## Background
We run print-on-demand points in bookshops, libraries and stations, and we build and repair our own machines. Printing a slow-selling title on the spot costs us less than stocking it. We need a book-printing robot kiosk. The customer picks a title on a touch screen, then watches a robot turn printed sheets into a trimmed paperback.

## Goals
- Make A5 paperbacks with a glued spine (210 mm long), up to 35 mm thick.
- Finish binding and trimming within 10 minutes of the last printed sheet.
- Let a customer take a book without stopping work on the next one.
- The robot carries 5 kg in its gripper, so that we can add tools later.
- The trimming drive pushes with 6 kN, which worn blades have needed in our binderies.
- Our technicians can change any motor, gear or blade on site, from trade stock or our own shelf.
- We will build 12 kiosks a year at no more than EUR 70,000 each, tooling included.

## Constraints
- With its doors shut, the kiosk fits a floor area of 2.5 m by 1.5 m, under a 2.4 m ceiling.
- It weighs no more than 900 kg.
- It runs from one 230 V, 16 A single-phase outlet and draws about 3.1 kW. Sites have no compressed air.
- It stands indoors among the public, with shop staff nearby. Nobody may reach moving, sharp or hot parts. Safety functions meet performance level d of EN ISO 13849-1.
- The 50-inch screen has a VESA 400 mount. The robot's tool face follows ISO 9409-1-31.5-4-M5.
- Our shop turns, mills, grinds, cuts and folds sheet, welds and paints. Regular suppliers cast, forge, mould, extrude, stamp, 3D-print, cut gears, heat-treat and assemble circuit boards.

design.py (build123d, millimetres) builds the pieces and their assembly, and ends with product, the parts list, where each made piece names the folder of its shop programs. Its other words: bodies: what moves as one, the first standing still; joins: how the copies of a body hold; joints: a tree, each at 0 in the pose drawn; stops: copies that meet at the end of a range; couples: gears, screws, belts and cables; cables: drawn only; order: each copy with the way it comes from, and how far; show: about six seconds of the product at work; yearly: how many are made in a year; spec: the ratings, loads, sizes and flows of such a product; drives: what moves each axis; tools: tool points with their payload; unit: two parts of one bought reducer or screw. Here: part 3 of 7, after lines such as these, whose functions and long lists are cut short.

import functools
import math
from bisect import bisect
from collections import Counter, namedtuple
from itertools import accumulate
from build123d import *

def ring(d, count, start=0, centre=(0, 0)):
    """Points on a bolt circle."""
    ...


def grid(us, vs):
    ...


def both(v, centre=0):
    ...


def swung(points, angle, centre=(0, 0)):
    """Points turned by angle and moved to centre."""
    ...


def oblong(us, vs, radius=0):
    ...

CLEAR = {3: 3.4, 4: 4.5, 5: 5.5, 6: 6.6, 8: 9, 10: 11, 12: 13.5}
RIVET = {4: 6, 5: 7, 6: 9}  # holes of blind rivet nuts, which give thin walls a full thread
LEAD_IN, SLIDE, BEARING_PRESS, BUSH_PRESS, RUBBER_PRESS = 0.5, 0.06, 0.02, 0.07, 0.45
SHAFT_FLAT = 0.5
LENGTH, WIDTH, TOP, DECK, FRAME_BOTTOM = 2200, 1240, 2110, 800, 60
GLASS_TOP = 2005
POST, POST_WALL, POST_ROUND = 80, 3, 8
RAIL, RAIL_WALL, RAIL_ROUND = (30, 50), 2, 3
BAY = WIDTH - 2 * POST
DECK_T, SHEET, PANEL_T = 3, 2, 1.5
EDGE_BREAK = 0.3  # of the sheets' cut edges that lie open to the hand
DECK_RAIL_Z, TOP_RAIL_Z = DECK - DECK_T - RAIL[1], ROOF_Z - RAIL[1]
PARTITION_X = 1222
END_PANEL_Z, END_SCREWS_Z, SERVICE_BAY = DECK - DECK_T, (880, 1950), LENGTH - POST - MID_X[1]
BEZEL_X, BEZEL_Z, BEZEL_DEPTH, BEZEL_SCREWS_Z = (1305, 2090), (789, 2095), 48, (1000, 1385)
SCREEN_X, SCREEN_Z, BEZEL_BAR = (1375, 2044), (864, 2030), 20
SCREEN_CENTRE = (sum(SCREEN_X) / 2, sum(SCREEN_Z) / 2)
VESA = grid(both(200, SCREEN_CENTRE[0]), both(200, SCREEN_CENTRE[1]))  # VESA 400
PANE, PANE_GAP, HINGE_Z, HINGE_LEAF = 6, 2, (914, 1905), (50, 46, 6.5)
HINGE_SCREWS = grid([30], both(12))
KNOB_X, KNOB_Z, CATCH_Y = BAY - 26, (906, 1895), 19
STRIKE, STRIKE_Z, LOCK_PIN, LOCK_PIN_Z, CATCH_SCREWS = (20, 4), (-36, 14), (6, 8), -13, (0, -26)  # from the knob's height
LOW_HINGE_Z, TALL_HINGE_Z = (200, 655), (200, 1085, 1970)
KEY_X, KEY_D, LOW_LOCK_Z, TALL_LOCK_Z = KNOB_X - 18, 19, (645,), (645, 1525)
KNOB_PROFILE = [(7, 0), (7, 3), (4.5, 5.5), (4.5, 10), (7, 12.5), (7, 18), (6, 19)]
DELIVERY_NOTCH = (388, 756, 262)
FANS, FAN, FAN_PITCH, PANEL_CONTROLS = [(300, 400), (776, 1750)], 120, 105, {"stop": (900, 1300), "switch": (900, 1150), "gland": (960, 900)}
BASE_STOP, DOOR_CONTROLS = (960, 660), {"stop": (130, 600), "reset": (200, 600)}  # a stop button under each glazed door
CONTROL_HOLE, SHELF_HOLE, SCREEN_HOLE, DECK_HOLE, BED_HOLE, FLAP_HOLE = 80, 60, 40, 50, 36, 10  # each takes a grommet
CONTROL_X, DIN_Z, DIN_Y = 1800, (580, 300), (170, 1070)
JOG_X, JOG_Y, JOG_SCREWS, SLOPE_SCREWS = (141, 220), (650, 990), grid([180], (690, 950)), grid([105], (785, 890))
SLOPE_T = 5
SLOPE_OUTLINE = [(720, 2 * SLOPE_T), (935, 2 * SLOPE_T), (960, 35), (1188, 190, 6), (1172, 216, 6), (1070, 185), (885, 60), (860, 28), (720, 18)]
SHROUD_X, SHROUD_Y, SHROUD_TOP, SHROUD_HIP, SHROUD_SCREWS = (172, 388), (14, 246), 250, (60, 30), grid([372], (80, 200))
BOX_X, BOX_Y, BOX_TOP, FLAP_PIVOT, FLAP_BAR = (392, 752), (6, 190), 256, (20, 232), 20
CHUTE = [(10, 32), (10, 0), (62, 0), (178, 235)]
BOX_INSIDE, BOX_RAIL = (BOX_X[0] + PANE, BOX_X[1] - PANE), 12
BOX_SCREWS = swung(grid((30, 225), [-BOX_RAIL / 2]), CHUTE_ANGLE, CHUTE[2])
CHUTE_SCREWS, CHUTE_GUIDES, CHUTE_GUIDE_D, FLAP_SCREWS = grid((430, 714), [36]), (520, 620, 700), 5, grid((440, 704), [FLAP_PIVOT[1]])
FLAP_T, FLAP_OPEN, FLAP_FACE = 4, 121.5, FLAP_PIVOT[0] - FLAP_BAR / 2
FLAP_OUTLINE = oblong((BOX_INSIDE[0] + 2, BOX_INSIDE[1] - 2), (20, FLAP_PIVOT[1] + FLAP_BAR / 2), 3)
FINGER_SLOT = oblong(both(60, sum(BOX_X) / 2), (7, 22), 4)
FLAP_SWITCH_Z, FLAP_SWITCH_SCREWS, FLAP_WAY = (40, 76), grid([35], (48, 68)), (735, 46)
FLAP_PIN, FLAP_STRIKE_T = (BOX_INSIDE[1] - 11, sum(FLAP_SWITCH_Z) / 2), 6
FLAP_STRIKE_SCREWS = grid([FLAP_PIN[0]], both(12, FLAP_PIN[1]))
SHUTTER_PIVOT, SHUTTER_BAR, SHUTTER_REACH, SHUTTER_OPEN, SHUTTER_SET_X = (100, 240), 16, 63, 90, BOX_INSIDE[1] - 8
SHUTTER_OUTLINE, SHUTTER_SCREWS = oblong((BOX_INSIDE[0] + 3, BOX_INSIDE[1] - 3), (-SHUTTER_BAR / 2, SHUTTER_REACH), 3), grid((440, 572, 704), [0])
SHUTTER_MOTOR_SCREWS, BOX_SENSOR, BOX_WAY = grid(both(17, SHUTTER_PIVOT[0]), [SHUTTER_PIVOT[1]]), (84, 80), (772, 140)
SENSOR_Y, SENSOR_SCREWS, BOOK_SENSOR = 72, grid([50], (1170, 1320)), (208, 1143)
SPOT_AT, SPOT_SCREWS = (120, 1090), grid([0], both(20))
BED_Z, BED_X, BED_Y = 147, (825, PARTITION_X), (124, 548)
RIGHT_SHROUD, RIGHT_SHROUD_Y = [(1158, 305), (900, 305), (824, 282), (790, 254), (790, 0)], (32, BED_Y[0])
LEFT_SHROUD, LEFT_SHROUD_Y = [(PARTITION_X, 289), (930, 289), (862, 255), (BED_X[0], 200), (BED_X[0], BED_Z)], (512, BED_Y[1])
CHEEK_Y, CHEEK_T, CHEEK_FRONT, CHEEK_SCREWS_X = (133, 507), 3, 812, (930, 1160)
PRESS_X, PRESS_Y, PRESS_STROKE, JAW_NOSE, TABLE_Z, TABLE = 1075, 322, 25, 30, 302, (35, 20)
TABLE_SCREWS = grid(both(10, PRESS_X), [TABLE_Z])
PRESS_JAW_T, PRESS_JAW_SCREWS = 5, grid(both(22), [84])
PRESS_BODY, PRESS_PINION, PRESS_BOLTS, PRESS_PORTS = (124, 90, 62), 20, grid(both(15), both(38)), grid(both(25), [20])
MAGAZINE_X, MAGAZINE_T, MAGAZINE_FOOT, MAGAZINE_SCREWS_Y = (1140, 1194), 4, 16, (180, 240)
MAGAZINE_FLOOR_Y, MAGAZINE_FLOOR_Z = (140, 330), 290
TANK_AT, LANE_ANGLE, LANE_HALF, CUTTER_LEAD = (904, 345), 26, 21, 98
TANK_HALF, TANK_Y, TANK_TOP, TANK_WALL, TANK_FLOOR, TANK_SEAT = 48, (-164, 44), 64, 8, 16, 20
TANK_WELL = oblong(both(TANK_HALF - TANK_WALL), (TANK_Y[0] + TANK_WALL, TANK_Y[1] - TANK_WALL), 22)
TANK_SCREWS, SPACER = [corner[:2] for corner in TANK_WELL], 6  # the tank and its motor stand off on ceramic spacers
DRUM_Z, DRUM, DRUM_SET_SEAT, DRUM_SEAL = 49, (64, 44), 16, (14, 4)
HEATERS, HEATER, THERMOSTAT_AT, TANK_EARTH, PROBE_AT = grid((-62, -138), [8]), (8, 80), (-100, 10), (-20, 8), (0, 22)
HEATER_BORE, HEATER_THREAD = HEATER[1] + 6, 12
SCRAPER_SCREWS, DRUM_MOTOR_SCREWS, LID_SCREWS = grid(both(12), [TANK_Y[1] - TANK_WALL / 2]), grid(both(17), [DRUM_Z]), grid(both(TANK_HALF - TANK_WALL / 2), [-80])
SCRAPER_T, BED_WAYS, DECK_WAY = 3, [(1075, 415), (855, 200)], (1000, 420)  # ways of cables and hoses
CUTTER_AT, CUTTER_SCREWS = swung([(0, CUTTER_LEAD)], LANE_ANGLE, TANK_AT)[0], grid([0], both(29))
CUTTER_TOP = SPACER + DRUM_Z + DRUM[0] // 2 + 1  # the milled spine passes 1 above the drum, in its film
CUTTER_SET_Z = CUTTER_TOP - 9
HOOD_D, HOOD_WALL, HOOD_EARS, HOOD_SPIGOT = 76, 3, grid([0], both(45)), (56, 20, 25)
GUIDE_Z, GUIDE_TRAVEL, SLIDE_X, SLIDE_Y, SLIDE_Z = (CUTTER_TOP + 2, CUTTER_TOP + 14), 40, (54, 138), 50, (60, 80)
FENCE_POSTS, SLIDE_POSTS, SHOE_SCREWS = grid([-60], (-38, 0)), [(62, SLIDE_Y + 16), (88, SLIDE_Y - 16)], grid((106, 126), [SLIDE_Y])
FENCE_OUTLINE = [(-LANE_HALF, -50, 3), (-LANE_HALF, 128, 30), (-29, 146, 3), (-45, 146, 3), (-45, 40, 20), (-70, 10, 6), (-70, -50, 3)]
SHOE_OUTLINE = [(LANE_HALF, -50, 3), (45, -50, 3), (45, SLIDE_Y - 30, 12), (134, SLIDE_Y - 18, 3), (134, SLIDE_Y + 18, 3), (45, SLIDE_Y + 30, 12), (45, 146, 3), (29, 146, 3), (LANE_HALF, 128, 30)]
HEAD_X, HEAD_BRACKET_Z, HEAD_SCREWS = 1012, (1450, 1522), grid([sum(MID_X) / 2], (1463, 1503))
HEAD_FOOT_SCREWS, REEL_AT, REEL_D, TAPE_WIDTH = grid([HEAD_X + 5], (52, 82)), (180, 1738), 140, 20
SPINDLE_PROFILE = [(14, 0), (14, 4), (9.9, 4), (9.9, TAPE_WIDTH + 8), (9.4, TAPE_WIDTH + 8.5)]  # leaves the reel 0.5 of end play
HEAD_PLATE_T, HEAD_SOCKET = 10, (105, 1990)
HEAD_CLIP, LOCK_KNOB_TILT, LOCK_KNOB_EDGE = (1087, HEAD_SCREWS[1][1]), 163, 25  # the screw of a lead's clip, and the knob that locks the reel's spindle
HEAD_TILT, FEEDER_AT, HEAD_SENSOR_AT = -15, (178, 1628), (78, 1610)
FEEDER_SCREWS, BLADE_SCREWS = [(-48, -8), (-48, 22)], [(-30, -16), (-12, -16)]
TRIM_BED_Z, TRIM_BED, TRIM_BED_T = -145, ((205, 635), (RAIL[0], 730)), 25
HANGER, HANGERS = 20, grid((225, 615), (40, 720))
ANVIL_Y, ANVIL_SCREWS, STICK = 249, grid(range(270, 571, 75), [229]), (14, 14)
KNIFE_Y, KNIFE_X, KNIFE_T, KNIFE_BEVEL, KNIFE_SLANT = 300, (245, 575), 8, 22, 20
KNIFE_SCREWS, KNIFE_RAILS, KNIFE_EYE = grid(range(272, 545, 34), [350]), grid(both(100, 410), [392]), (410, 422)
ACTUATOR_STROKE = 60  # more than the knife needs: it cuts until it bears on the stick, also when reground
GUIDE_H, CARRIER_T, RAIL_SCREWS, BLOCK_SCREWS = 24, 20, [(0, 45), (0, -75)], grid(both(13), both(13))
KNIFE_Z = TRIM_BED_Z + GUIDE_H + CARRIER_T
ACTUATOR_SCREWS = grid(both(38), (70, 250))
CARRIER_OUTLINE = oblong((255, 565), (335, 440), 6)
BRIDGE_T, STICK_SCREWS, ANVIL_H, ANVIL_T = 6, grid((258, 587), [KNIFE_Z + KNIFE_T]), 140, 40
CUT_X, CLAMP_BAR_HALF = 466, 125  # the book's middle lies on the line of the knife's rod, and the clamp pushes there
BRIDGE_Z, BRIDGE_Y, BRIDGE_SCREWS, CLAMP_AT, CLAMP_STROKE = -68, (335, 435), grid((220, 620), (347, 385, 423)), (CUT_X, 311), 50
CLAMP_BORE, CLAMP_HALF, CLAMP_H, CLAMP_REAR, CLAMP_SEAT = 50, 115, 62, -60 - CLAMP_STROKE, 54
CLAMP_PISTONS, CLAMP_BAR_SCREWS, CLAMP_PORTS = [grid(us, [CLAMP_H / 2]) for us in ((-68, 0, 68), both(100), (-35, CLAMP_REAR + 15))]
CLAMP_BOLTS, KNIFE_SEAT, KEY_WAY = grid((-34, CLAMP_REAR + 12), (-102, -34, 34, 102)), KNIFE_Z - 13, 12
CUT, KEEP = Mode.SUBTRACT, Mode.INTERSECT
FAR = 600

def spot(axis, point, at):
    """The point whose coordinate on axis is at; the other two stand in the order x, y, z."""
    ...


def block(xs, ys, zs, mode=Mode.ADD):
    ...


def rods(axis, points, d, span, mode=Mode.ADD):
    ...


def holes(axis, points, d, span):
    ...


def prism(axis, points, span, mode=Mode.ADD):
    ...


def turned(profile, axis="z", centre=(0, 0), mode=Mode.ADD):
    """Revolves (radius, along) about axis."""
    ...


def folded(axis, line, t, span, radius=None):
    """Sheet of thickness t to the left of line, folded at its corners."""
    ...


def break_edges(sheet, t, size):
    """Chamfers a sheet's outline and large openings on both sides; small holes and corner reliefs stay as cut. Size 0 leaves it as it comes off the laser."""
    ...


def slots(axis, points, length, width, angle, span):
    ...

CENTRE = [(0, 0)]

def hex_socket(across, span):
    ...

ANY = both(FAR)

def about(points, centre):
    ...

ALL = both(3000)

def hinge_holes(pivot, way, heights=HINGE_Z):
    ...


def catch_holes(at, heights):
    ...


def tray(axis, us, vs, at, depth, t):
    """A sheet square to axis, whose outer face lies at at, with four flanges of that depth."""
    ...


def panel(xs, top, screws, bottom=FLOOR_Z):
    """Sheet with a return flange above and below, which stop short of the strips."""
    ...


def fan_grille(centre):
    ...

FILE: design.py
@functools.cache
def make_bezel(edge=EDGE_BREAK):
    with BuildPart() as bezel:
        tray("y", BEZEL_X, BEZEL_Z, -BEZEL_DEPTH, BEZEL_DEPTH - 0.5, SHEET)
        prism("y", oblong(SCREEN_X, SCREEN_Z, 3), (-BEZEL_DEPTH, SHEET - BEZEL_DEPTH), CUT)
        holes("x", grid([-BEZEL_BAR / 2], BEZEL_SCREWS_Z), CLEAR[4], ALL)
        break_edges(bezel, SHEET, edge)
    return bezel.part


def screen_face(inset):
    return (SCREEN_X[0] + inset, SCREEN_X[1] - inset), (SCREEN_Z[0] + inset, SCREEN_Z[1] - inset)


@functools.cache
def make_screen_case():
    with BuildPart() as case:
        prism("y", oblong(*screen_face(3), 4), (1 - BEZEL_DEPTH, -6))
        prism("y", oblong(both(230, SCREEN_CENTRE[0]), both(230, SCREEN_CENTRE[1]), 10), (-6, 0))
        prism("y", oblong(*screen_face(20)), (-BEZEL_DEPTH, 6 - BEZEL_DEPTH), CUT)
        holes("y", VESA, 6, (-14, 0))
    return case.part


@functools.cache
def make_screen_gasket():
    """Foam tape, squeezed by a third under the glass."""
    with BuildPart() as gasket:
        prism("y", oblong(*screen_face(22)), (4.5 - BEZEL_DEPTH, 6 - BEZEL_DEPTH))
        prism("y", oblong(*screen_face(32)), ANY, CUT)
    return gasket.part


@functools.cache
def make_screen_glass():
    with BuildPart() as glass:
        prism("y", oblong(*screen_face(21.5)), (2 - BEZEL_DEPTH, 5 - BEZEL_DEPTH))
    return glass.part


# ---------------------------------------------------------------- doors: the pivot's line is x = 0, outside is -y
PANE_OUTLINE = oblong((PANE_GAP, BAY - 3 * PANE_GAP), (DECK + 3, GLASS_TOP - 3), 3)
NOTCH_X, NOTCH_Z = [x - POST - PANE_GAP for x in DELIVERY_NOTCH[:2]], (PANE_OUTLINE[0][1], DECK + DELIVERY_NOTCH[2])
FRONT_PANE_OUTLINE = [PANE_OUTLINE[0], (NOTCH_X[0], NOTCH_Z[0], 3), (NOTCH_X[0], NOTCH_Z[1], 6), (NOTCH_X[1], NOTCH_Z[1], 6), (NOTCH_X[1], NOTCH_Z[0], 3), *PANE_OUTLINE[1:]]


def pane(corners):
    with BuildPart() as sheet:
        prism("y", corners, (0, PANE))
        holes("y", hinge_holes(0, 1), CLEAR[6], ANY)
        holes("y", catch_holes(KNOB_X, KNOB_Z), CLEAR[4], ANY)
    return sheet.part


@functools.cache
def make_pane():
    return pane(PANE_OUTLINE)


@functools.cache
def make_front_pane():
    return pane(FRONT_PANE_OUTLINE)


def cabinet_door(bay, top, hinges, locks, inset=0):
    """inset: of the flat's upright edges, where they are folded."""
    short = BAY - bay
    panel((inset, bay - 2 * PANE_GAP - inset), top, hinge_holes(0, 1, hinges))
    holes("y", grid([KEY_X - short], locks), KEY_D + 0.4, ANY)
    holes("y", [(KNOB_X - short, z + CATCH_SCREWS[1]) for z in locks], CLEAR[4], ANY)


@functools.cache
def make_base_door(edge=EDGE_BREAK):
    """Opens on the bins and the underside of the trimmer."""
    with BuildPart() as door:
        cabinet_door(BAY, DECK_RAIL_Z, LOW_HINGE_Z, LOW_LOCK_Z)
        holes("y", DOOR_CONTROLS.values(), 22.3, ANY)
        break_edges(door, PANEL_T, edge)
    return door.part


@functools.cache
def make_control_door(edge=EDGE_BREAK):
    """Opens on breaker, fuses, drives and PC."""
    with BuildPart() as door:
        cabinet_door(BAY, DECK_RAIL_Z, LOW_HINGE_Z, LOW_LOCK_Z)
        fan_grille(FANS[0])
        break_edges(door, PANEL_T, edge)
    return door.part


@functools.cache
def make_service_door(edge=EDGE_BREAK):
    """Opens on the printer's paper trays."""
    width = SERVICE_BAY - 2 * PANE_GAP
    with BuildPart() as door:
        cabinet_door(SERVICE_BAY, TOP_RAIL_Z, TALL_HINGE_Z, TALL_LOCK_Z, 2 * PANEL_T)
        for low, high in zip(TALL_HINGE_Z, TALL_HINGE_Z[1:]):
            folded("z", [(0, 20), (0, 0), (10, 0)], PANEL_T, (low + 45, high - 45))
        folded("z", [(width - 10, 0), (width, 0), (width, 20)], PANEL_T, (TALL_LOCK_Z[0] + 45, TALL_LOCK_Z[1] - 55))
        break_edges(door, PANEL_T, edge)
    return door.part


def hinge_leaf(way, knuckles):
    width, height, t = HINGE_LEAF
    prism("y", oblong(sorted((way * t, way * width)), both(height / 2), 2), (-t, 0))
    for span in knuckles:
        rods("z", [(0, -t)], 2 * t - 0.4, span)
        block((0, way * (t + 3)), (-t, -0.2), span)


@functools.cache
def make_hinge_frame_leaf():
    t, screws = HINGE_LEAF[2], [(-u, v) for u, v in HINGE_SCREWS]
    with BuildPart() as leaf:
        hinge_leaf(-1, [(-23, -10), (10, 23)])
        rods("z", [(0, -t)], 6, both(10))
        holes("y", screws, CLEAR[5], ANY)
        holes("y", screws, 10, (-t, 3 - t))
    return leaf.part


@functools.cache
def make_hinge_door_leaf():
    t = HINGE_LEAF[2]
    with BuildPart() as leaf:
        hinge_leaf(1, [both(9.95)])
        holes("z", [(0, -t)], 6.1, ANY)
        holes("y", HINGE_SCREWS, 5, (-t, 0))
    return leaf.part


@functools.cache
def make_door_knob():
    with BuildPart() as knob:
        turned([(0, 0), *KNOB_PROFILE, (0, KNOB_PROFILE[-1][1])])
        holes("z", CENTRE, 4, (0, 10))
    return knob.part


def strike(left, back):
    """Coded plate behind a door, with the pin that the lock catches. A security screw holds it, so that it can't be left in the lock."""
    face = PANE + STRIKE[1]
    prism("y", oblong((left, KNOB_X + STRIKE[0] / 2), STRIKE_Z, 3), (back, face))
    turned([(0, face), (LOCK_PIN[0] / 2, face), (LOCK_PIN[0] / 2, face + LOCK_PIN[1] - 1.5), (LOCK_PIN[0] / 2 - 1.5, face + LOCK_PIN[1]), (0, face + LOCK_PIN[1])], "y", (KNOB_X, LOCK_PIN_Z))
    holes("y", [(KNOB_X, CATCH_SCREWS[1])], 4, ANY)


@functools.cache
def make_door_strike():
    with BuildPart() as plate:
        strike(KNOB_X - STRIKE[0] / 2, PANE)
        rods("y", [(KNOB_X, 0)], 4, (-6, PANE))
    return plate.part


@functools.cache
def make_key_strike():
    """The attendant's key frees its pin, also without power; the lock then reports the door open."""
    with BuildPart() as plate:
        strike(KEY_X - 14, PANEL_T)
        turned([(0, -6), (KEY_D / 2 - 1, -6), (KEY_D / 2, -5), (KEY_D / 2, PANEL_T), (0, PANEL_T)], "y", (KEY_X, 0))
        block(both(1, KEY_X), (-6, 0), both(4), CUT)
    return plate.part


@functools.cache
def make_door_switch():
    """A spring bolts the strike's pin, also without power; 24 V draws the bolt, once arm, knife and cutter stand and the glue is under 50 C."""
    face = PANE + STRIKE[1]
    with BuildPart() as switch:
        prism("x", oblong((face, 28), (STRIKE_Z[0], 24), 2), (KNOB_X - STRIKE[0] / 2, BAY - PANE_GAP))
        holes("y", [(KNOB_X, LOCK_PIN_Z)], LOCK_PIN[0] + 2, (face, face + LOCK_PIN[1] + 1))
        holes("x", catch_holes(CATCH_Y, [0]), CLEAR[4], ALL)
        holes("x", catch_holes(CATCH_Y, [0]), 8, (0, BAY - PANE_GAP - 7))
    return switch.part


@functools.cache
def make_spotlight():
    with BuildPart() as lamp:
        rods("z", CENTRE, 60, (-12, 0))
        rods("z", CENTRE, 14, (-100, -12))
        with BuildPart(mode=Mode.PRIVATE) as head:
            turned([(0, 40), (31, 40, 5), (31, -58), (27, -58), (20, -44), (0, -44)])
        with Locations(Location((0, 0, -112), (-12, -30, 0))):
            add(head.part)
        holes("z", SPOT_SCREWS, 5, (-11, 0))
    return lamp.part


# ---------------------------------------------------------------- deck fittings
@functools.cache
def make_jog_rail():
    with BuildPart() as channel:
        folded("y", [(JOG_X[0], 14), (JOG_X[0], 0), (JOG_X[1], 0), (JOG_X[1], 26)], SHEET, JOG_Y)
        holes("z", JOG_SCREWS, CLEAR[4], ANY)
    return channel.part


@functools.cache
def make_sloping_plate():
    """The arm knocks the leaves square against it."""
    x = JOG_X[0] - 1
    with BuildPart() as plate:
        prism("x", SLOPE_OUTLINE, (x - SLOPE_T, x))
        folded("y", [(x - 56, 0), (x, 0), (x, 3 * SLOPE_T)], SLOPE_T, (SLOPE_OUTLINE[0][0], SLOPE_OUTLINE[1][0]))
        holes("z", SLOPE_SCREWS, CLEAR[4], (0, SLOPE_T))
    return plate.part


@functools.cache
def make_shroud_wall():
    (x0, x1), (y0, y1) = SHROUD_X, SHROUD_Y
    with BuildPart() as wall:
        folded("z", [(x0, y1), (x0, y0), (x1, y0)], PANEL_T, (0, SHROUD_TOP), 3)
    return wall.part


@functools.cache
def make_shroud_back():
    with BuildPart() as back:
        block((SHROUD_X[0] + PANEL_T, SHROUD_X[1]), (SHROUD_Y[1] - PANEL_T, SHROUD_Y[1]), (0, SHROUD_TOP))
    return back.part


@functools.cache
def make_shroud_side():
    x = SHROUD_X[1]
    with BuildPart() as side:
        folded("y", [(x - 30, 0), (x, 0), (x, SHROUD_TOP)], SHEET, (SHROUD_Y[0] + PANEL_T, SHROUD_Y[1] - PANEL_T))
        holes("z", SHROUD_SCREWS, RIVET[4], (0, SHEET))
    return side.part


@functools.cache
def make_shroud_cap():
    """A hipped lid; z = 0 is its lower edge."""
    run, angle = SHROUD_HIP
    rise, slope = run * math.tan(math.radians(angle)), run / math.cos(math.radians(angle))
    bend = PANEL_T * math.tan(math.radians(angle / 2))
    halves = [(b - a) / 2 - 0.75 - run for a, b in (SHROUD_X, SHROUD_Y)]
    with BuildPart() as cap:
        for k in range(4):
            out, along = halves[k % 2], halves[1 - k % 2] - bend
            with BuildPart(mode=Mode.PRIVATE) as hip:
                folded("y", [(0, rise), (out, rise), swung([(4, 0)], -angle, (out, rise))[0]], PANEL_T, both(along))
                with BuildSketch(Plane((out, 0, rise), x_dir=spot("y", swung([(1, 0)], -angle)[0], 0), z_dir=spot("y", swung([(0, 1)], -angle)[0], 0))):
                    Polygon((bend, -along), (slope, -along - run + 0.5), (slope, along + run - 0.5), (bend, along), align=None)
                extrude(amount=PANEL_T)
            add(hip.part, rotation=(0, 0, 90 * k))
    return cap.part


def box_side(switch):
    with BuildPart() as side:
        prism("x", [(BOX_Y[0], 0), (BOX_Y[1], 0), (BOX_Y[1], BOX_TOP - 25, 6), (110, BOX_TOP), (BOX_Y[0], BOX_TOP)], (0, PANE))
        holes("x", [FLAP_PIVOT, SHUTTER_PIVOT], 6.4, ANY)
        holes("x", BOX_SCREWS, CLEAR[6], ANY)
        if switch:
            holes("x", FLAP_SWITCH_SCREWS, CLEAR[5], ANY)
            holes("x", SHUTTER_MOTOR_SCREWS, CLEAR[5], ANY)
            holes("x", [SHUTTER_PIVOT, BOX_SENSOR], 8.4, ANY)
    return side.part


@functools.cache
def make_box_side():
    return box_side(False)


@functools.cache
def make_box_switch_side():
    return box_side(True)


@functools.cache
def make_box_rail():
    """Welded behind the chute; the clear sides are screwed to its ends."""
    with BuildPart() as bar:
        block(BOX_INSIDE, both(BOX_RAIL / 2), both(BOX_RAIL / 2))
        holes("x", CENTRE, 5, (BOX_INSIDE[0], BOX_INSIDE[0] + 14))
        holes("x", CENTRE, 5, (BOX_INSIDE[1] - 14, BOX_INSIDE[1]))
    return bar.part


@functools.cache
def make_box_hood():
    with BuildPart() as hood:
        prism("z", oblong(BOX_X, (BOX_Y[0] + 6, 108), 2), (BOX_TOP, BOX_TOP + PANE))
    return hood.part


@functools.cache
def make_chute(edge=EDGE_BREAK):
    with BuildPart() as chute:
        folded("x", CHUTE, PANEL_T, BOX_INSIDE)
        prism("y", FINGER_SLOT, (FLAP_FACE, FLAP_FACE + PANEL_T), CUT)
        holes("z", CHUTE_SCREWS, CLEAR[4], (0, PANEL_T))
        holes("z", [FLAP_WAY], FLAP_HOLE + 4, (0, PANEL_T))
        break_edges(chute, PANEL_T, edge)
    return chute.part


@functools.cache
def make_chute_guide():
    with BuildPart() as guide:
        rods("z", CENTRE, CHUTE_GUIDE_D, (12, 250))
    return guide.part


@functools.cache
def make_flap_bar():
    ends = (BOX_INSIDE[0] + 0.5, BOX_INSIDE[1] - 0.5)
    with BuildPart() as bar:
        block(ends, both(FLAP_BAR / 2, FLAP_PIVOT[0]), both(FLAP_BAR / 2, FLAP_PIVOT[1]))
        holes("x", [FLAP_PIVOT], 5, (ends[0], ends[0] + 14))
        holes("x", [FLAP_PIVOT], 5, (ends[1] - 14, ends[1]))
        holes("y", FLAP_SCREWS, 4, ANY)
    return bar.part


@functools.cache
def make_flap():
    with BuildPart() as flap:
        prism("y", FLAP_OUTLINE, (FLAP_FACE - FLAP_T, FLAP_FACE))
        holes("y", FLAP_SCREWS + FLAP_STRIKE_SCREWS, CLEAR[4], ANY)
    return flap.part


@functools.cache
def make_flap_strike():
    face = FLAP_FACE + FLAP_STRIKE_T
    with BuildPart() as plate:
        prism("y", oblong(both(7, FLAP_PIN[0]), FLAP_SWITCH_Z, 2), (FLAP_FACE, face))
        rods("y", [FLAP_PIN], LOCK_PIN[0], (face, face + LOCK_PIN[1]))
        holes("y", FLAP_STRIKE_SCREWS, 4, ANY)
    return plate.part


@functools.cache
def make_flap_switch():
    """Keeps the flap bolted unless the shutter is shut. The two are never open together, so that the cell works on while a book is taken."""
    with BuildPart() as switch:
        prism("x", oblong((FLAP_FACE + 7, 53), FLAP_SWITCH_Z, 2), (BOX_INSIDE[1] - 18, BOX_INSIDE[1]))
        holes("x", FLAP_SWITCH_SCREWS, 4, (BOX_INSIDE[1] - 12, BOX_INSIDE[1]))
        holes("y", [FLAP_PIN], LOCK_PIN[0] + 2, (FLAP_FACE, FLAP_FACE + FLAP_STRIKE_T + LOCK_PIN[1] + 1))
    return switch.part


@functools.cache
def make_shutter_bar():
    """The shutter's pieces lie about its axis, with y toward the chute."""
    ends = (BOX_INSIDE[0] + 0.5, BOX_INSIDE[1] - 0.5)
    with BuildPart() as bar:
        block(ends, both(SHUTTER_BAR / 2), both(SHUTTER_BAR / 2))
        holes("x", CENTRE, 5, (ends[0], ends[0] + 14))
        holes("x", CENTRE, 8, (ends[1] - 20, ends[1]))
        holes("y", [(SHUTTER_SET_X, 0)], 4, (-SHUTTER_BAR, 0))
        holes("z", SHUTTER_SCREWS, 4, ANY)
    return bar.part


@functools.cache
def make_shutter():
    with BuildPart() as shutter:
        prism("y", SHUTTER_OUTLINE, (0, FLAP_T))
        holes("y", SHUTTER_SCREWS, CLEAR[4], ANY)
    return shutter.part


@functools.cache
def make_shutter_motor():
    y, z = SHUTTER_PIVOT
    with BuildPart() as motor:
        prism("x", oblong(both(24, y), both(14, z), 4), (BOX_X[1], BOX_X[1] + 24))
        rods("z", [(BOX_X[1] + 13, y)], 22, (z - 54, z - 14))
        holes("x", SHUTTER_MOTOR_SCREWS, 4, (BOX_X[1], BOX_X[1] + 12))
        holes("x", [SHUTTER_PIVOT], 8.1, (BOX_X[1], BOX_X[1] + 18))
    return motor.part


@functools.cache
def make_shutter_shaft():
    with BuildPart() as shaft:
        rods("x", CENTRE, 7.98, (BOX_INSIDE[1] - 16, BOX_X[1] + 17.9))
        block((0, BOX_INSIDE[1]), (-FAR, SHAFT_FLAT - 4), ANY, CUT)
    return shaft.part


@functools.cache
def make_shoulder_screw():
    with BuildPart() as screw:
        turned([(0, -9.5), (2.5, -9.5), (2.5, 0), (3, 0), (3, 6.8), (5, 6.8), (5, 9.8), (0, 9.8)])
        hex_socket(3, (7.5, 10))
    return screw.part


@functools.cache
def make_sensor_bracket():
    with BuildPart() as bracket:
        prism("y", [(POST + 4, 1135), (222, 1121, 3), (222, 1165, 3), (197, 1165), (200, 1311), (177, 1358), (POST + 4, 1372)], (SENSOR_Y - SHEET, SENSOR_Y))
        folded("z", [(POST + 10, SENSOR_Y), (POST, SENSOR_Y), (POST, 38)], SHEET, (1145, 1345))
        holes("x", SENSOR_SCREWS, CLEAR[4], (POST, POST + SHEET))
        holes("y", [BOOK_SENSOR], 8.2, ANY)
    return bracket.part


@functools.cache
def make_book_sensor():
    """One looks across the cell, and finds the edge of a book that the arm passes through its beam; one looks across the delivery box."""
    with BuildPart() as sensor:
        rods("z", CENTRE, 8, (-22, 8))
        prism("z", ring(15, 6), (0, 4))
    return sensor.part


@functools.cache
def make_paper_roll():
    with BuildPart() as roll:
        prism("x", [(-30, 0, 12), (30, 0, 12), (30, 56, 29), (-30, 56, 29)], both(90))
        prism("x", [(-28, 2, 10), (28, 2, 10), (28, 54, 27), (-28, 54, 27)], both(90), CUT)
    return roll.part


# ---------------------------------------------------------------- binder
def cheek_screws(k):
    return grid(CHEEK_SCREWS_X, [CHEEK_Y[k] + (20, -20)[k]])


def on_lane(points):
    return swung(points, LANE_ANGLE, TANK_AT)


PRESS_FACE = PRESS_STROKE + JAW_NOSE
MAGAZINE_SCREWS = grid((MAGAZINE_X[0] + MAGAZINE_FOOT, MAGAZINE_X[1] - MAGAZINE_FOOT), MAGAZINE_SCREWS_Y)

BED_NUTS = {
    4: about(CUTTER_SCREWS + HOOD_EARS, CUTTER_AT), 6: about(PRESS_BOLTS, (PRESS_X, PRESS_Y)),
    5: cheek_screws(0) + cheek_screws(1) + MAGAZINE_SCREWS + on_lane(TANK_SCREWS + FENCE_POSTS + SLIDE_POSTS),
}


@functools.cache
def make_binder_bed():
    with BuildPart() as bed:
        folded("y", [(BED_X[1], BED_Z), (BED_X[0], BED_Z), (BED_X[0], 0)], DECK_T, BED_Y)
        for d, points in BED_NUTS.items():
            holes("z", points, RIVET[d], ANY)
        holes("z", BED_WAYS, BED_HOLE, ANY)
    return bed.part


def shroud_band(line, ys):
    with BuildPart() as band:
        folded("y", line, SHEET, ys)
    return band.part


def shroud_plate(line):
    with BuildPart() as plate:
        prism("y", [line[0], *[(*p, 2 * SHEET) for p in line[1:-1]], (line[-1][0], 0), (line[0][0], 0)], (0, SHEET))
    return plate.part


@functools.cache
def make_binder_hood():
    return shroud_band(RIGHT_SHROUD, (RIGHT_SHROUD_Y[0] + SHEET, RIGHT_SHROUD_Y[1] - SHEET))


@functools.cache
def make_binder_hood_side():
    return shroud_plate(RIGHT_SHROUD)


@functools.cache
def make_binder_cowl():
    return shroud_band(LEFT_SHROUD, LEFT_SHROUD_Y)


@functools.cache
def make_binder_cowl_side():
    return shroud_plate(LEFT_SHROUD)


def cheek(k, top):
    """k = 0 is the cheek toward the customer. A foot and a front plate fold inward."""
    y, way, t = CHEEK_Y[k], (1, -1)[k], CHEEK_T
    low, front = BED_Z + 2 * t, CHEEK_FRONT + 2 * t
    with BuildPart() as side:
        prism("y", [(front, low), (1218, low), *top, (932, 286, 20), (front, 212)], (y, y + way * t))
        folded("x", [(y, low + 5), (y, BED_Z), (y + way * 30, BED_Z)][::way], t, (905, 1180))
        folded("z", [(front + 5, y), (CHEEK_FRONT, y), (CHEEK_FRONT, y + way * 92)][::-way], t, (low, 200))
        holes("z", cheek_screws(k), CLEAR[5], (BED_Z, BED_Z + t))
        holes("y", TABLE_SCREWS, CLEAR[5], both(t, y))
    return side.part


@functools.cache
def make_near_cheek():
    return cheek(0, [(1218, 314), (1110, 314), (1100, 328), (1000, 322), (990, 374, 4), (962, 374, 4), (962, 298)])


@functools.cache
def make_far_cheek():
    return cheek(1, [(1218, 314), (1110, 314), (1100, 330, 4), (1056, 330, 10)])


CHEEK_INSIDE = (CHEEK_Y[0] + CHEEK_T, CHEEK_Y[1] - CHEEK_T)


@functools.cache
def make_spine_table():
    with BuildPart() as table:
        block(both(TABLE[0] / 2, PRESS_X), CHEEK_INSIDE, both(TABLE[1] / 2, TABLE_Z))
        holes("y", TABLE_SCREWS, 5, (CHEEK_INSIDE[0], CHEEK_INSIDE[0] + 14))
        holes("y", TABLE_SCREWS, 5, (CHEEK_INSIDE[1] - 14, CHEEK_INSIDE[1]))
    return table.part


@functools.cache
def make_tie_bar():
    with BuildPart() as bar:
        block((1211, 1216), CHEEK_INSIDE, (272, 312))
    return bar.part


def magazine_plate(line, way):
    """Between two of these a bound book stands while its glue sets."""
    with BuildPart() as plate:
        folded("y", [*line, (0, BED_Z), (way * 25, BED_Z)][::way], MAGAZINE_T, (168, 262))
        holes("z", grid([way * MAGAZINE_FOOT], MAGAZINE_SCREWS_Y), CLEAR[5], (BED_Z, BED_Z + MAGAZINE_T))
    return plate.part


@functools.cache
def make_front_magazine_plate():
    return magazine_plate([(0, 381)], 1)


@functools.cache
def make_rear_magazine_plate():
    return magazine_plate([(24, 429), (0, 378)], -1)


@functools.cache
def make_magazine_floor():
    """A book stands on its spine, leaning on the front plate and 57 proud of it. A key reaches the plates' screws through the holes."""
    with BuildPart() as floor:
        prism("z", oblong((MAGAZINE_X[0] + MAGAZINE_T, MAGAZINE_X[1] - MAGAZINE_T), MAGAZINE_FLOOR_Y, 2), (MAGAZINE_FLOOR_Z - MAGAZINE_T, MAGAZINE_FLOOR_Z))
        holes("z", MAGAZINE_SCREWS, 12, ANY)
    return floor.part


def press_track(play, travel, mode):
    """The T of a slide with its rack, or their slot."""
    top, rack = PRESS_BODY[2], PRESS_PINION / 2 + 0.2
    block((-56, travel - 8), (rack - play, 28 + play), (top - 18 - play, top - 8 + play), mode)
    block((-56, travel - 8), (15 - play, 25 + play), (top - 8, top + 0.1), mode)
    block((-56, travel + 6), (rack - play, 15), (top - 18 - play, top - 8 + play), mode)


def press_pinion(play, mode):
    top = PRESS_BODY[2]
    rods("z", CENTRE, PRESS_PINION + 12 * play, (top - 18 - play, top - 8 + play), mode)
    rods("z", CENTRE, 10 + 2 * play, (20 - play, top - 18), mode)


@functools.cache
def make_press_body():
    """Parallel air gripper under the spine table: its pinion keeps both jaws centred on the table, and their 480 N close within it."""
    length, width, top = PRESS_BODY
    with BuildPart() as track:
        press_track(0.05, PRESS_STROKE, Mode.ADD)
    with BuildPart() as body:
        prism("x", oblong(both(width / 2), (0, top), 3), both(length / 2))
        rods("y", PRESS_PORTS, 10, (width / 2, width / 2 + 10))
        add(track.part, mode=CUT)
        add(track.part, rotation=(0, 0, 180), mode=CUT)
        press_pinion(0.05, CUT)
        holes("z", PRESS_BOLTS, CLEAR[6], (0, top))
        holes("z", PRESS_BOLTS, 11, (top - 7, top))
    return body.part


@functools.cache
def make_press_pinion():
    with BuildPart() as pinion:
        press_pinion(0, Mode.ADD)
    return pinion.part


@functools.cache
def make_press_slide():
    face = PRESS_JAW_T - PRESS_FACE
    with BuildPart() as slide:
        press_track(0, 0, Mode.ADD)
        block((face, face + 24), both(32), (PRESS_BODY[2] + 0.1, 96))
        holes("x", PRESS_JAW_SCREWS, 6, (face, face + 14))
    return slide.part


@functools.cache
def make_press_jaw():
    """Its nose passes 0.5 above the spine table, and nips the glue line."""
    t, half, low = PRESS_JAW_T, 176, 90
    top = TABLE_Z + TABLE[1] / 2 + 0.5 + t - BED_Z
    with BuildPart() as jaw:
        folded("y", [(JAW_NOSE, top), (0, top), (0, low)], t, both(half))
        prism("x", [(-70, low), (-45, PRESS_BODY[2] + 2, 4), (45, PRESS_BODY[2] + 2, 4), (70, low)], (0, t))
        holes("x", PRESS_JAW_SCREWS, CLEAR[6], (0, t))
    return jaw.part


@functools.cache
def make_glue_tank():
    """Filled to 40, which is 5 under the drum's shaft, it holds 0.3 l: 150 books of 20."""
    wall = (-TANK_HALF, TANK_WALL - TANK_HALF)
    with BuildPart() as tank:
        block(both(TANK_HALF), TANK_Y, (0, TANK_TOP))
        prism("z", TANK_WELL, (TANK_FLOOR, TANK_TOP), CUT)
        holes("z", TANK_SCREWS, CLEAR[5], ANY)
        holes("z", TANK_SCREWS, 10, (TANK_SEAT, TANK_TOP))
        holes("z", SCRAPER_SCREWS + LID_SCREWS, 4, (TANK_TOP - 11, TANK_TOP))
        holes("x", HEATERS, HEATER[0], (-TANK_HALF, HEATER_BORE - TANK_HALF))
        holes("x", HEATERS, 10, (-TANK_HALF, HEATER_THREAD - TANK_HALF))
        holes("x", [THERMOSTAT_AT, TANK_EARTH], 4, (-TANK_HALF, 11 - TANK_HALF))
        holes("y", [PROBE_AT], 8, (TANK_Y[0], TANK_Y[0] + TANK_WALL))
        holes("x", [(0, DRUM_Z)], 12, wall)
        holes("x", [(0, DRUM_Z)], DRUM_SEAL[0], (0, TANK_HALF))
        holes("x", DRUM_MOTOR_SCREWS, 4, (0, TANK_HALF))
    return tank.part


@functools.cache
def make_tank_lid():
    """Leaves only the drum open, and a hole to fill in pellets."""
    window = DRUM[1] / 2 + 3
    with BuildPart() as lid:
        prism("z", oblong(both(TANK_HALF), (TANK_Y[0], 24), 3), (TANK_TOP, TANK_TOP + PANEL_T))
        prism("z", oblong(both(window), (-31, 40), 3), ANY, CUT)
        holes("z", [(0, TANK_Y[0] + 40)], 30, ANY)
        holes("z", LID_SCREWS, CLEAR[4], ANY)
    return lid.part


@functools.cache
def make_heater():
    with BuildPart() as heater:
        rods("z", CENTRE, HEATER[0] - 0.02, (-HEATER[1], 0))
        rods("z", CENTRE, 10, (-7, 0))
        prism("z", ring(15, 6), (0, 5))
        rods("z", CENTRE, 7, (5, 10))
    return heater.part


@functools.cache
def make_glue_probe():
    with BuildPart() as probe:
        turned([(0, -22), (2, -22), (2, -TANK_WALL), (4, -TANK_WALL), (4, 0), (0, 0)])
        prism("z", ring(14, 6), (0, 8))
    return probe.part


@functools.cache
def make_thermostat():
    with BuildPart() as thermostat:
        prism("z", oblong(both(22), both(9), 4), (0, 3))
        rods("z", grid(both(13), [0]), 16, (3, 12))
        holes("z", CENTRE, CLEAR[4], ANY)
    return thermostat.part


@functools.cache
def make_drum_bush():
    """Runs dry; its outer end is closed. It is shrunk into the warm tank, which closes its bore by 0.06, and stays tight at the glue's heat."""
    with BuildPart() as bush:
        rods("z", CENTRE, 12 + BUSH_PRESS, (-2, TANK_WALL))
        holes("z", CENTRE, 8.1, (0, TANK_WALL))
    return bush.part


@functools.cache
def make_drum_seal():
    r, width = DRUM_SEAL[0] / 2 + BUSH_PRESS / 2, DRUM_SEAL[1]
    with BuildPart() as seal:
        turned([(r, 0), (r, -width), (6, -width), (6, -1.5), (4.8, -width), (4, -width), (4.8, 0)])
    return seal.part


@functools.cache
def make_glue_drum():
    r, half = DRUM[0] / 2, DRUM[1] / 2
    with BuildPart() as drum:
        turned([(4 + LEAD_IN, -half), (r - 1, -half), (r, 1 - half), (r, half - 1), (r - 1, half), (4 + LEAD_IN, half), (4, half - LEAD_IN), (4, LEAD_IN - half)])
        holes("y", CENTRE, 5, (0, DRUM_SET_SEAT))
        holes("y", CENTRE, 5.5, (DRUM_SET_SEAT, r))
    return drum.part


@functools.cache
def make_scraper():
    with BuildPart() as scraper:
        prism("z", oblong(both(23), (29.8, TANK_Y[1] + 4), 2), (TANK_TOP, TANK_TOP + SCRAPER_T))
        slots("z", SCRAPER_SCREWS, 6.5, CLEAR[4], 90, ANY)
    return scraper.part


@functools.cache
def make_drum_motor():
    face = TANK_HALF + SPACER
    with BuildPart() as motor:
        prism("x", oblong(both(24), both(16, DRUM_Z), 4), (face, face + 24))
        rods("y", [(face + 13, DRUM_Z)], 24, (-64, -24))
        holes("x", DRUM_MOTOR_SCREWS, CLEAR[4], (face, face + 24))
        holes("x", [(0, DRUM_Z)], 8.1, (face, face + 18))
    return motor.part


@functools.cache
def make_drum_shaft():
    with BuildPart() as shaft:
        rods("x", [(0, DRUM_Z)], 7.99, (0.5 - TANK_HALF, TANK_HALF + SPACER + 17.9))
        block(both(8), ANY, (DRUM_Z + 4 - SHAFT_FLAT, FAR), CUT)
    return shaft.part


@functools.cache
def make_cutter_motor():
    with BuildPart() as motor:
        rods("z", CENTRE, 68, (0, 5))
        turned([(0, 5), (25, 5), (25, 62, 4), (0, 62)])
        holes("z", CUTTER_SCREWS, CLEAR[4], ANY)
        holes("z", CENTRE, 10.1, (20, 62))
    return motor.part


@functools.cache
def make_cutter_shaft():
    with BuildPart() as shaft:
        rods("z", CENTRE, 10, (20.1, CUTTER_TOP - 3))
        block((5 - SHAFT_FLAT, 10), ANY, (CUTTER_SET_Z - 7, FAR), CUT)
    return shaft.part


@functools.cache
def make_spine_cutter():
    with BuildPart() as cutter:
        prism("z", [p for k in range(12) for p in swung([(25, 0), (30, 1)], 30 * k)], (CUTTER_TOP - 4, CUTTER_TOP))
        rods("z", CENTRE, 24, (CUTTER_SET_Z - 5, CUTTER_TOP - 4))
        holes("z", CENTRE, 10, (0, CUTTER_TOP - 3))
        holes("x", [(0, CUTTER_SET_Z)], 4, (0, 12))
    return cutter.part


@functools.cache
def make_cutter_hood():
    """The rim limits the cut to 2. The cutter turns so that it presses the leaves against the fence."""
    r, (tip, *spigot) = HOOD_D / 2, HOOD_SPIGOT
    with BuildPart() as hood:
        rods("z", CENTRE, HOOD_D, (0, CUTTER_TOP - 2))
        prism("z", oblong(both(7), both(HOOD_EARS[1][1] + 7), 6), (0, 4))
        rods("x", [spigot], 20, (0, tip))
        holes("z", CENTRE, HOOD_D - 2 * HOOD_WALL, (0, CUTTER_TOP))
        holes("x", [spigot], 16, (0, tip))
        block((0, r), (-16, -8), (0, 34), CUT)
        holes("z", HOOD_EARS, CLEAR[4], (0, 4))
    return hood.part


def lane_guide(corners, screws):
    with BuildPart() as guide:
        prism("z", corners, GUIDE_Z)
        holes("z", screws, CLEAR[5], ANY)
    return guide.part


@functools.cache
def make_lane_fence():
    """Fence and shoe squeeze the leaves from 2 to 14 above the spine, all the way from before the cutter to behind the drum."""
    return lane_guide(FENCE_OUTLINE, FENCE_POSTS)


@functools.cache
def make_lane_shoe():
    """Is set to the thickness that the gripper has measured."""
    return lane_guide(SHOE_OUTLINE, SHOE_SCREWS)


def shoe_track(play, travel, mode):
    """The T under the slide's table, or its slot."""
    xs, top = (SLIDE_X[1] - 40 - travel, SLIDE_X[1] - 4), SLIDE_Z[1]
    block(xs, both(9.5 + play, SLIDE_Y), (top - 12 - play, top - 5 + play), mode)
    block(xs, both(6 + play, SLIDE_Y), (top - 5, top + 0.1), mode)


@functools.cache
def make_shoe_slide():
    with BuildPart() as slide:
        prism("x", oblong(both(22, SLIDE_Y), SLIDE_Z, 2), SLIDE_X)
        shoe_track(0.05, GUIDE_TRAVEL, CUT)
        holes("z", SLIDE_POSTS, CLEAR[5], ANY)
        holes("z", SLIDE_POSTS, 9.5, (SLIDE_Z[1] - 8, SLIDE_Z[1]))
    return slide.part


@functools.cache
def make_shoe_table():
    with BuildPart() as table:
        shoe_track(0, 0, Mode.ADD)
        block((SLIDE_X[1] - 40, SLIDE_X[1] - 4), both(20, SLIDE_Y), (SLIDE_Z[1] + 0.1, GUIDE_Z[0]))
        holes("z", SHOE_SCREWS, 5, (GUIDE_Z[0] - 10, GUIDE_Z[0]))
    return table.part


# ---------------------------------------------------------------- tape head
def on_feeder(points):
    return swung(points, HEAD_TILT, FEEDER_AT)


HEAD_SECTION = [(96, HEAD_BRACKET_Z[0]), (124, HEAD_BRACKET_Z[1]), (RAIL[0], HEAD_BRACKET_Z[1]), (RAIL[0], HEAD_BRACKET_Z[0])]
HEAD_BRACKET_X = (1000, PARTITION_X - 2)
LOCK_KNOB = Pos(HEAD_X + HEAD_PLATE_T / 2, *REEL_AT) * Rot(X=LOCK_KNOB_TILT - 90)


@functools.cache
def make_head_bracket():
    """Is bolted from outside, through the post."""
    with BuildPart() as bracket:
        folded("x", HEAD_SECTION, DECK_T, HEAD_BRACKET_X)
        holes("y", [*HEAD_SCREWS, HEAD_CLIP], RIVET[5], (RAIL[0], RAIL[0] + DECK_T))
        holes("z", HEAD_FOOT_SCREWS, CLEAR[5], (HEAD_BRACKET_Z[1] - DECK_T, HEAD_BRACKET_Z[1]))
    return bracket.part


@functools.cache
def make_head_bracket_end():
    with BuildPart() as end:
        prism("x", [(*p, 2 * DECK_T * (k in (1, 2))) for k, p in enumerate(HEAD_SECTION)], (HEAD_BRACKET_X[0] - SHEET, HEAD_BRACKET_X[0]))
    return end.part


@functools.cache
def make_head_plate():
    low = HEAD_BRACKET_Z[1]
    with BuildPart() as plate:
        prism("x", [(40, low), (112, low), (152, 1640, 20), (208, 1735, 14), *swung([(LOCK_KNOB_EDGE, -25, 10), (LOCK_KNOB_EDGE, 15, 10)], LOCK_KNOB_TILT, REEL_AT), (66, 1640, 20)], (HEAD_X, HEAD_X + HEAD_PLATE_T))
        holes("z", HEAD_FOOT_SCREWS, 5, (low, low + 14))
        holes("x", [REEL_AT], CLEAR[6], ALL)
        with Locations(LOCK_KNOB):
            Cylinder(2.5, LOCK_KNOB_EDGE, align=(Align.CENTER, Align.CENTER, Align.MIN), mode=CUT)
        holes("x", on_feeder(FEEDER_SCREWS) + [HEAD_SENSOR_AT], 4, ALL)
    return plate.part


@functools.cache
def make_reel_spindle():
    """z = 0 bears on the head plate."""
    top = SPINDLE_PROFILE[-1][1]
    with BuildPart() as spindle:
        turned([(0, 0), *SPINDLE_PROFILE, (0, top)])
        holes("z", CENTRE, 6, (0, top))
    return spindle.part


@functools.cache
def make_reel_disc():
    with BuildPart() as disc:
        rods("z", CENTRE, REEL_D, (0, 2))
        holes("z", CENTRE, 20.2, ANY)
    return disc.part


@functools.cache
def make_tape_roll():
    with BuildPart() as roll:
        rods("z", CENTRE, 70, (0, TAPE_WIDTH))
        holes("z", CENTRE, 20.2, ANY)
    return roll.part


@functools.cache
def make_star_knob():
    with BuildPart() as knob:
        rods("z", CENTRE, 26, (0, 8))
        rods("z", CENTRE, 36, (8, 20))
        rods("z", ring(30, 6), 16, (8, 20))
        rods("z", CENTRE, 6, (-12, 0))
    return knob.part


@functools.cache
def make_lock_knob():
    """Its tip, at z = 0, bears on the spindle's screw."""
    with BuildPart() as knob:
        rods("z", CENTRE, 5, (0, 65))
        rods("z", CENTRE, 14, (65, 78))
        rods("z", CENTRE, 24, (78, 88))
        rods("z", ring(21, 6), 11, (78, 88))
    return knob.part


@functools.cache
def make_tape_feeder():
    """Feed rollers and cutter with their motor; x = 0 bears on the head plate."""
    with BuildPart() as feeder:
        prism("x", oblong((-38, 34), (-24, 20), 4), (-34, 0))
        prism("x", oblong((-56, -20), (-16, 30), 4), (-8, 0))
        rods("x", [(22, 29)], 20, (-30, -4))
        holes("x", FEEDER_SCREWS, CLEAR[4], ANY)
        holes("x", BLADE_SCREWS, 4, (-34, -24))
    return feeder.part


@functools.cache
def make_peel_blade():
    with BuildPart() as blade:
        prism("x", [(-38, -8, 2), (-2, -8, 2), (-2, -34), (66, -116, 3), (38, -138, 3), (-38, -46, 6)], (-36, -34))
        holes("x", BLADE_SCREWS, CLEAR[4], ANY)
        holes("x", [(2, -66), (42, -114)], 4.5, ANY)
    return blade.part


@functools.cache
def make_tape_sensor():
    with BuildPart() as sensor:
        prism("x", oblong((-46, 8), both(22), 3), (-20, 0))
        holes("x", CENTRE, CLEAR[4], ANY)
    return sensor.part


# ---------------------------------------------------------------- trimmer, under the deck
def slanted(points, centre):
    return swung(points, KNIFE_SLANT, centre)


CARRIER_SCREWS = [p for centre in KNIFE_RAILS for p in slanted(BLOCK_SCREWS, centre)]
GUIDE_SCREWS = [p for centre in KNIFE_RAILS for p in slanted(RAIL_SCREWS, centre)]
STICK_Z = both(STICK[1] / 2, KNIFE_Z + KNIFE_T)
ANVIL_X = (245, 600)


@functools.cache
def make_trimmer_hanger():
    with BuildPart() as hanger:
        block(both(HANGER / 2), both(HANGER / 2), (TRIM_BED_Z, -DECK_T))
        holes("z", CENTRE, 8, (TRIM_BED_Z, TRIM_BED_Z + 21))
    return hanger.part


@functools.cache
def make_trimmer_bed():
    with BuildPart() as bed:
        prism("z", oblong(*TRIM_BED, 6), (TRIM_BED_Z - TRIM_BED_T, TRIM_BED_Z))
        prism("z", oblong((258, 582), (ANVIL_Y + 2, KNIFE_Y), 10), ANY, CUT)
        holes("z", HANGERS + ANVIL_SCREWS, CLEAR[8], ANY)
        holes("z", KNIFE_SCREWS, KEY_WAY, ANY)
        holes("z", GUIDE_SCREWS, 4, ANY)
        holes("z", BRIDGE_SCREWS, 6, ANY)
        holes("z", slanted(ACTUATOR_SCREWS, KNIFE_EYE), 8, ANY)
    return bed.part


@functools.cache
def make_anvil():
    with BuildPart() as anvil:
        block(ANVIL_X, (ANVIL_Y - ANVIL_T, ANVIL_Y), (TRIM_BED_Z, TRIM_BED_Z + ANVIL_H))
        block(ALL, (ANVIL_Y - STICK[0], ANVIL_Y), (STICK_Z[0], STICK_Z[1] + 0.2), CUT)
        holes("z", ANVIL_SCREWS, 8, (TRIM_BED_Z, TRIM_BED_Z + 21))
        holes("y", STICK_SCREWS, CLEAR[4], ANY)
    return anvil.part


@functools.cache
def make_cutting_stick():
    """Its screws face the base door; without them it slides out endways."""
    with BuildPart() as stick:
        block(ANVIL_X, (ANVIL_Y - STICK[0], ANVIL_Y), STICK_Z)
        holes("y", STICK_SCREWS, 4, ANY)
    return stick.part


@functools.cache
def make_guide_rail():
    with BuildPart() as guide:
        prism("y", [(-7.5, 0), (7.5, 0), (7.5, 6), (5.5, 8), (7.5, 10), (7.5, 15), (-7.5, 15), (-7.5, 10), (-5.5, 8), (-7.5, 6)], (-90, 55))
        holes("z", RAIL_SCREWS, CLEAR[4], ANY)
        holes("z", RAIL_SCREWS, 7.5, (9.5, 15))
    return guide.part


@functools.cache
def make_guide_block():
    with BuildPart() as carriage:
        block(both(17), both(30), (4, GUIDE_H))
        prism("y", [(-7.55, 0), (7.55, 0), (7.55, 6.05), (5.6, 8), (7.55, 9.95), (7.55, 15.05), (-7.55, 15.05), (-7.55, 9.95), (-5.6, 8), (-7.55, 6.05)], ANY, CUT)
        holes("z", BLOCK_SCREWS, 4, (GUIDE_H - 8, GUIDE_H))
    return carriage.part


@functools.cache
def make_knife_carrier():
    with BuildPart() as carrier:
        prism("z", CARRIER_OUTLINE, (KNIFE_Z - CARRIER_T, KNIFE_Z))
        holes("z", CARRIER_SCREWS, CLEAR[4], ANY)
        holes("z", CARRIER_SCREWS, 8, (KNIFE_Z - 5, KNIFE_Z))
        holes("z", KNIFE_SCREWS, CLEAR[6], ANY)
        holes("z", KNIFE_SCREWS, 11, (KNIFE_Z - CARRIER_T, KNIFE_SEAT))
        holes("z", [KNIFE_EYE], 10, ANY)
    return carrier.part


@functools.cache
def make_knife():
    """The bevel faces the offcut. The arm holds the book's middle on the rod's line, so that the rails take no twist.
    It is unscrewed from below, through the bed, then slid forward off its carrier and drawn out sideways."""
    top = KNIFE_Z + KNIFE_T
    with BuildPart() as knife:
        prism("x", [(KNIFE_Y, top), (KNIFE_Y + KNIFE_T / math.tan(math.radians(KNIFE_BEVEL)), KNIFE_Z), (KNIFE_Y + 65, KNIFE_Z), (KNIFE_Y + 65, top)], KNIFE_X)
        holes("z", KNIFE_SCREWS, 6, ANY)
    return knife.part


@functools.cache
def make_knife_actuator():
    """z = 0 is the underside of the rod's eye."""
    foot = -GUIDE_H - CARRIER_T
    with BuildPart() as actuator:
        prism("y", oblong(both(28), (foot, 36), 6), (45, 275))
        block(both(47), (55, 265), (foot, foot + 10))
        holes("y", [(0, 8)], 16.1, (45, 80))
        holes("y", [(0, 8)], 30, (80, 100 + ACTUATOR_STROKE))
        holes("z", ACTUATOR_SCREWS, CLEAR[8], ANY)
    return actuator.part


@functools.cache
def make_knife_rod():
    with BuildPart() as rod:
        rods("z", CENTRE, 28, (0, 16))
        rods("y", [(0, 8)], 15.9, (8, 100 + ACTUATOR_STROKE))
        rods("y", [(0, 8)], 29.9, (80 + ACTUATOR_STROKE, 100 + ACTUATOR_STROKE))
        holes("z", CENTRE, 10.1, ANY)
    return rod.part


@functools.cache
def make_clamp_bridge():
    (x0, x1), z = TRIM_BED[0], TRIM_BED_Z
    with BuildPart() as bridge:
        folded("y", [(x0, z), (x0 + 34, z), (x0 + 34, BRIDGE_Z - BRIDGE_T), (x1 - 34, BRIDGE_Z - BRIDGE_T), (x1 - 34, z), (x1, z)], BRIDGE_T, BRIDGE_Y)
        holes("z", BRIDGE_SCREWS, CLEAR[6], ANY)
        holes("z", swung(CLAMP_BOLTS, -90, CLAMP_AT), 6, ANY)
    return bridge.part


@functools.cache
def make_clamp_cylinder():
    """Three pistons side by side, whose rods guide the plate. x = 0 is the face of that plate, drawn in; z = 0 is the foot."""
    with BuildPart() as body:
        prism("x", oblong(both(CLAMP_HALF), (0, CLAMP_H), 3), (CLAMP_REAR, -22))
        rods("y", CLAMP_PORTS, 10, (CLAMP_HALF, CLAMP_HALF + 10))
        holes("x", CLAMP_PISTONS, CLAMP_BORE, (CLAMP_REAR + 10, CLAMP_REAR + 22 + CLAMP_STROKE))
        holes("x", CLAMP_PISTONS, 25.1, (CLAMP_REAR + 10, 0))
        holes("z", CLAMP_BOLTS, CLEAR[6], (0, CLAMP_H))
        holes("z", CLAMP_BOLTS, 11, (CLAMP_SEAT, CLAMP_H))
    return body.part


@functools.cache
def make_clamp_slide():
    with BuildPart() as slide:
        prism("x", oblong(both(CLAMP_HALF - 1), (2, CLAMP_H - 2), 3), (-12, 0))
        rods("x", CLAMP_PISTONS, 25, (CLAMP_REAR + 10, -12))
        rods("x", CLAMP_PISTONS, CLAMP_BORE - 0.1, (CLAMP_REAR + 10, CLAMP_REAR + 22))
        holes("x", CLAMP_BAR_SCREWS, 6, (-12, 0))
    return slide.part


@functools.cache
def make_clamp_bar():
    """The anvil backs all of it. Its 3530 N hold the leaves with 2470 N of friction; a worn blade's 6 kN drag them with 2050 N."""
    with BuildPart() as bar:
        block((0, 12), both(CLAMP_BAR_HALF), (KNIFE_Z + KNIFE_T + 3 - BRIDGE_Z, TRIM_BED_Z + ANVIL_H - BRIDGE_Z))
        holes("x", CLAMP_BAR_SCREWS, CLEAR[6], ANY)
        holes("x", CLAMP_BAR_SCREWS, 11, (5, 12))
    return bar.part


# ---------------------------------------------------------------- units in the cabinets
CONTROL_BOARD = (990, 440)


def din_screws(zs):
    return grid((DIN_Y[0] + 15, DIN_Y[1] - 15), zs)


def fan_screws(centre):
    return about(grid(both(FAN_PITCH / 2), both(FAN_PITCH / 2)), centre)
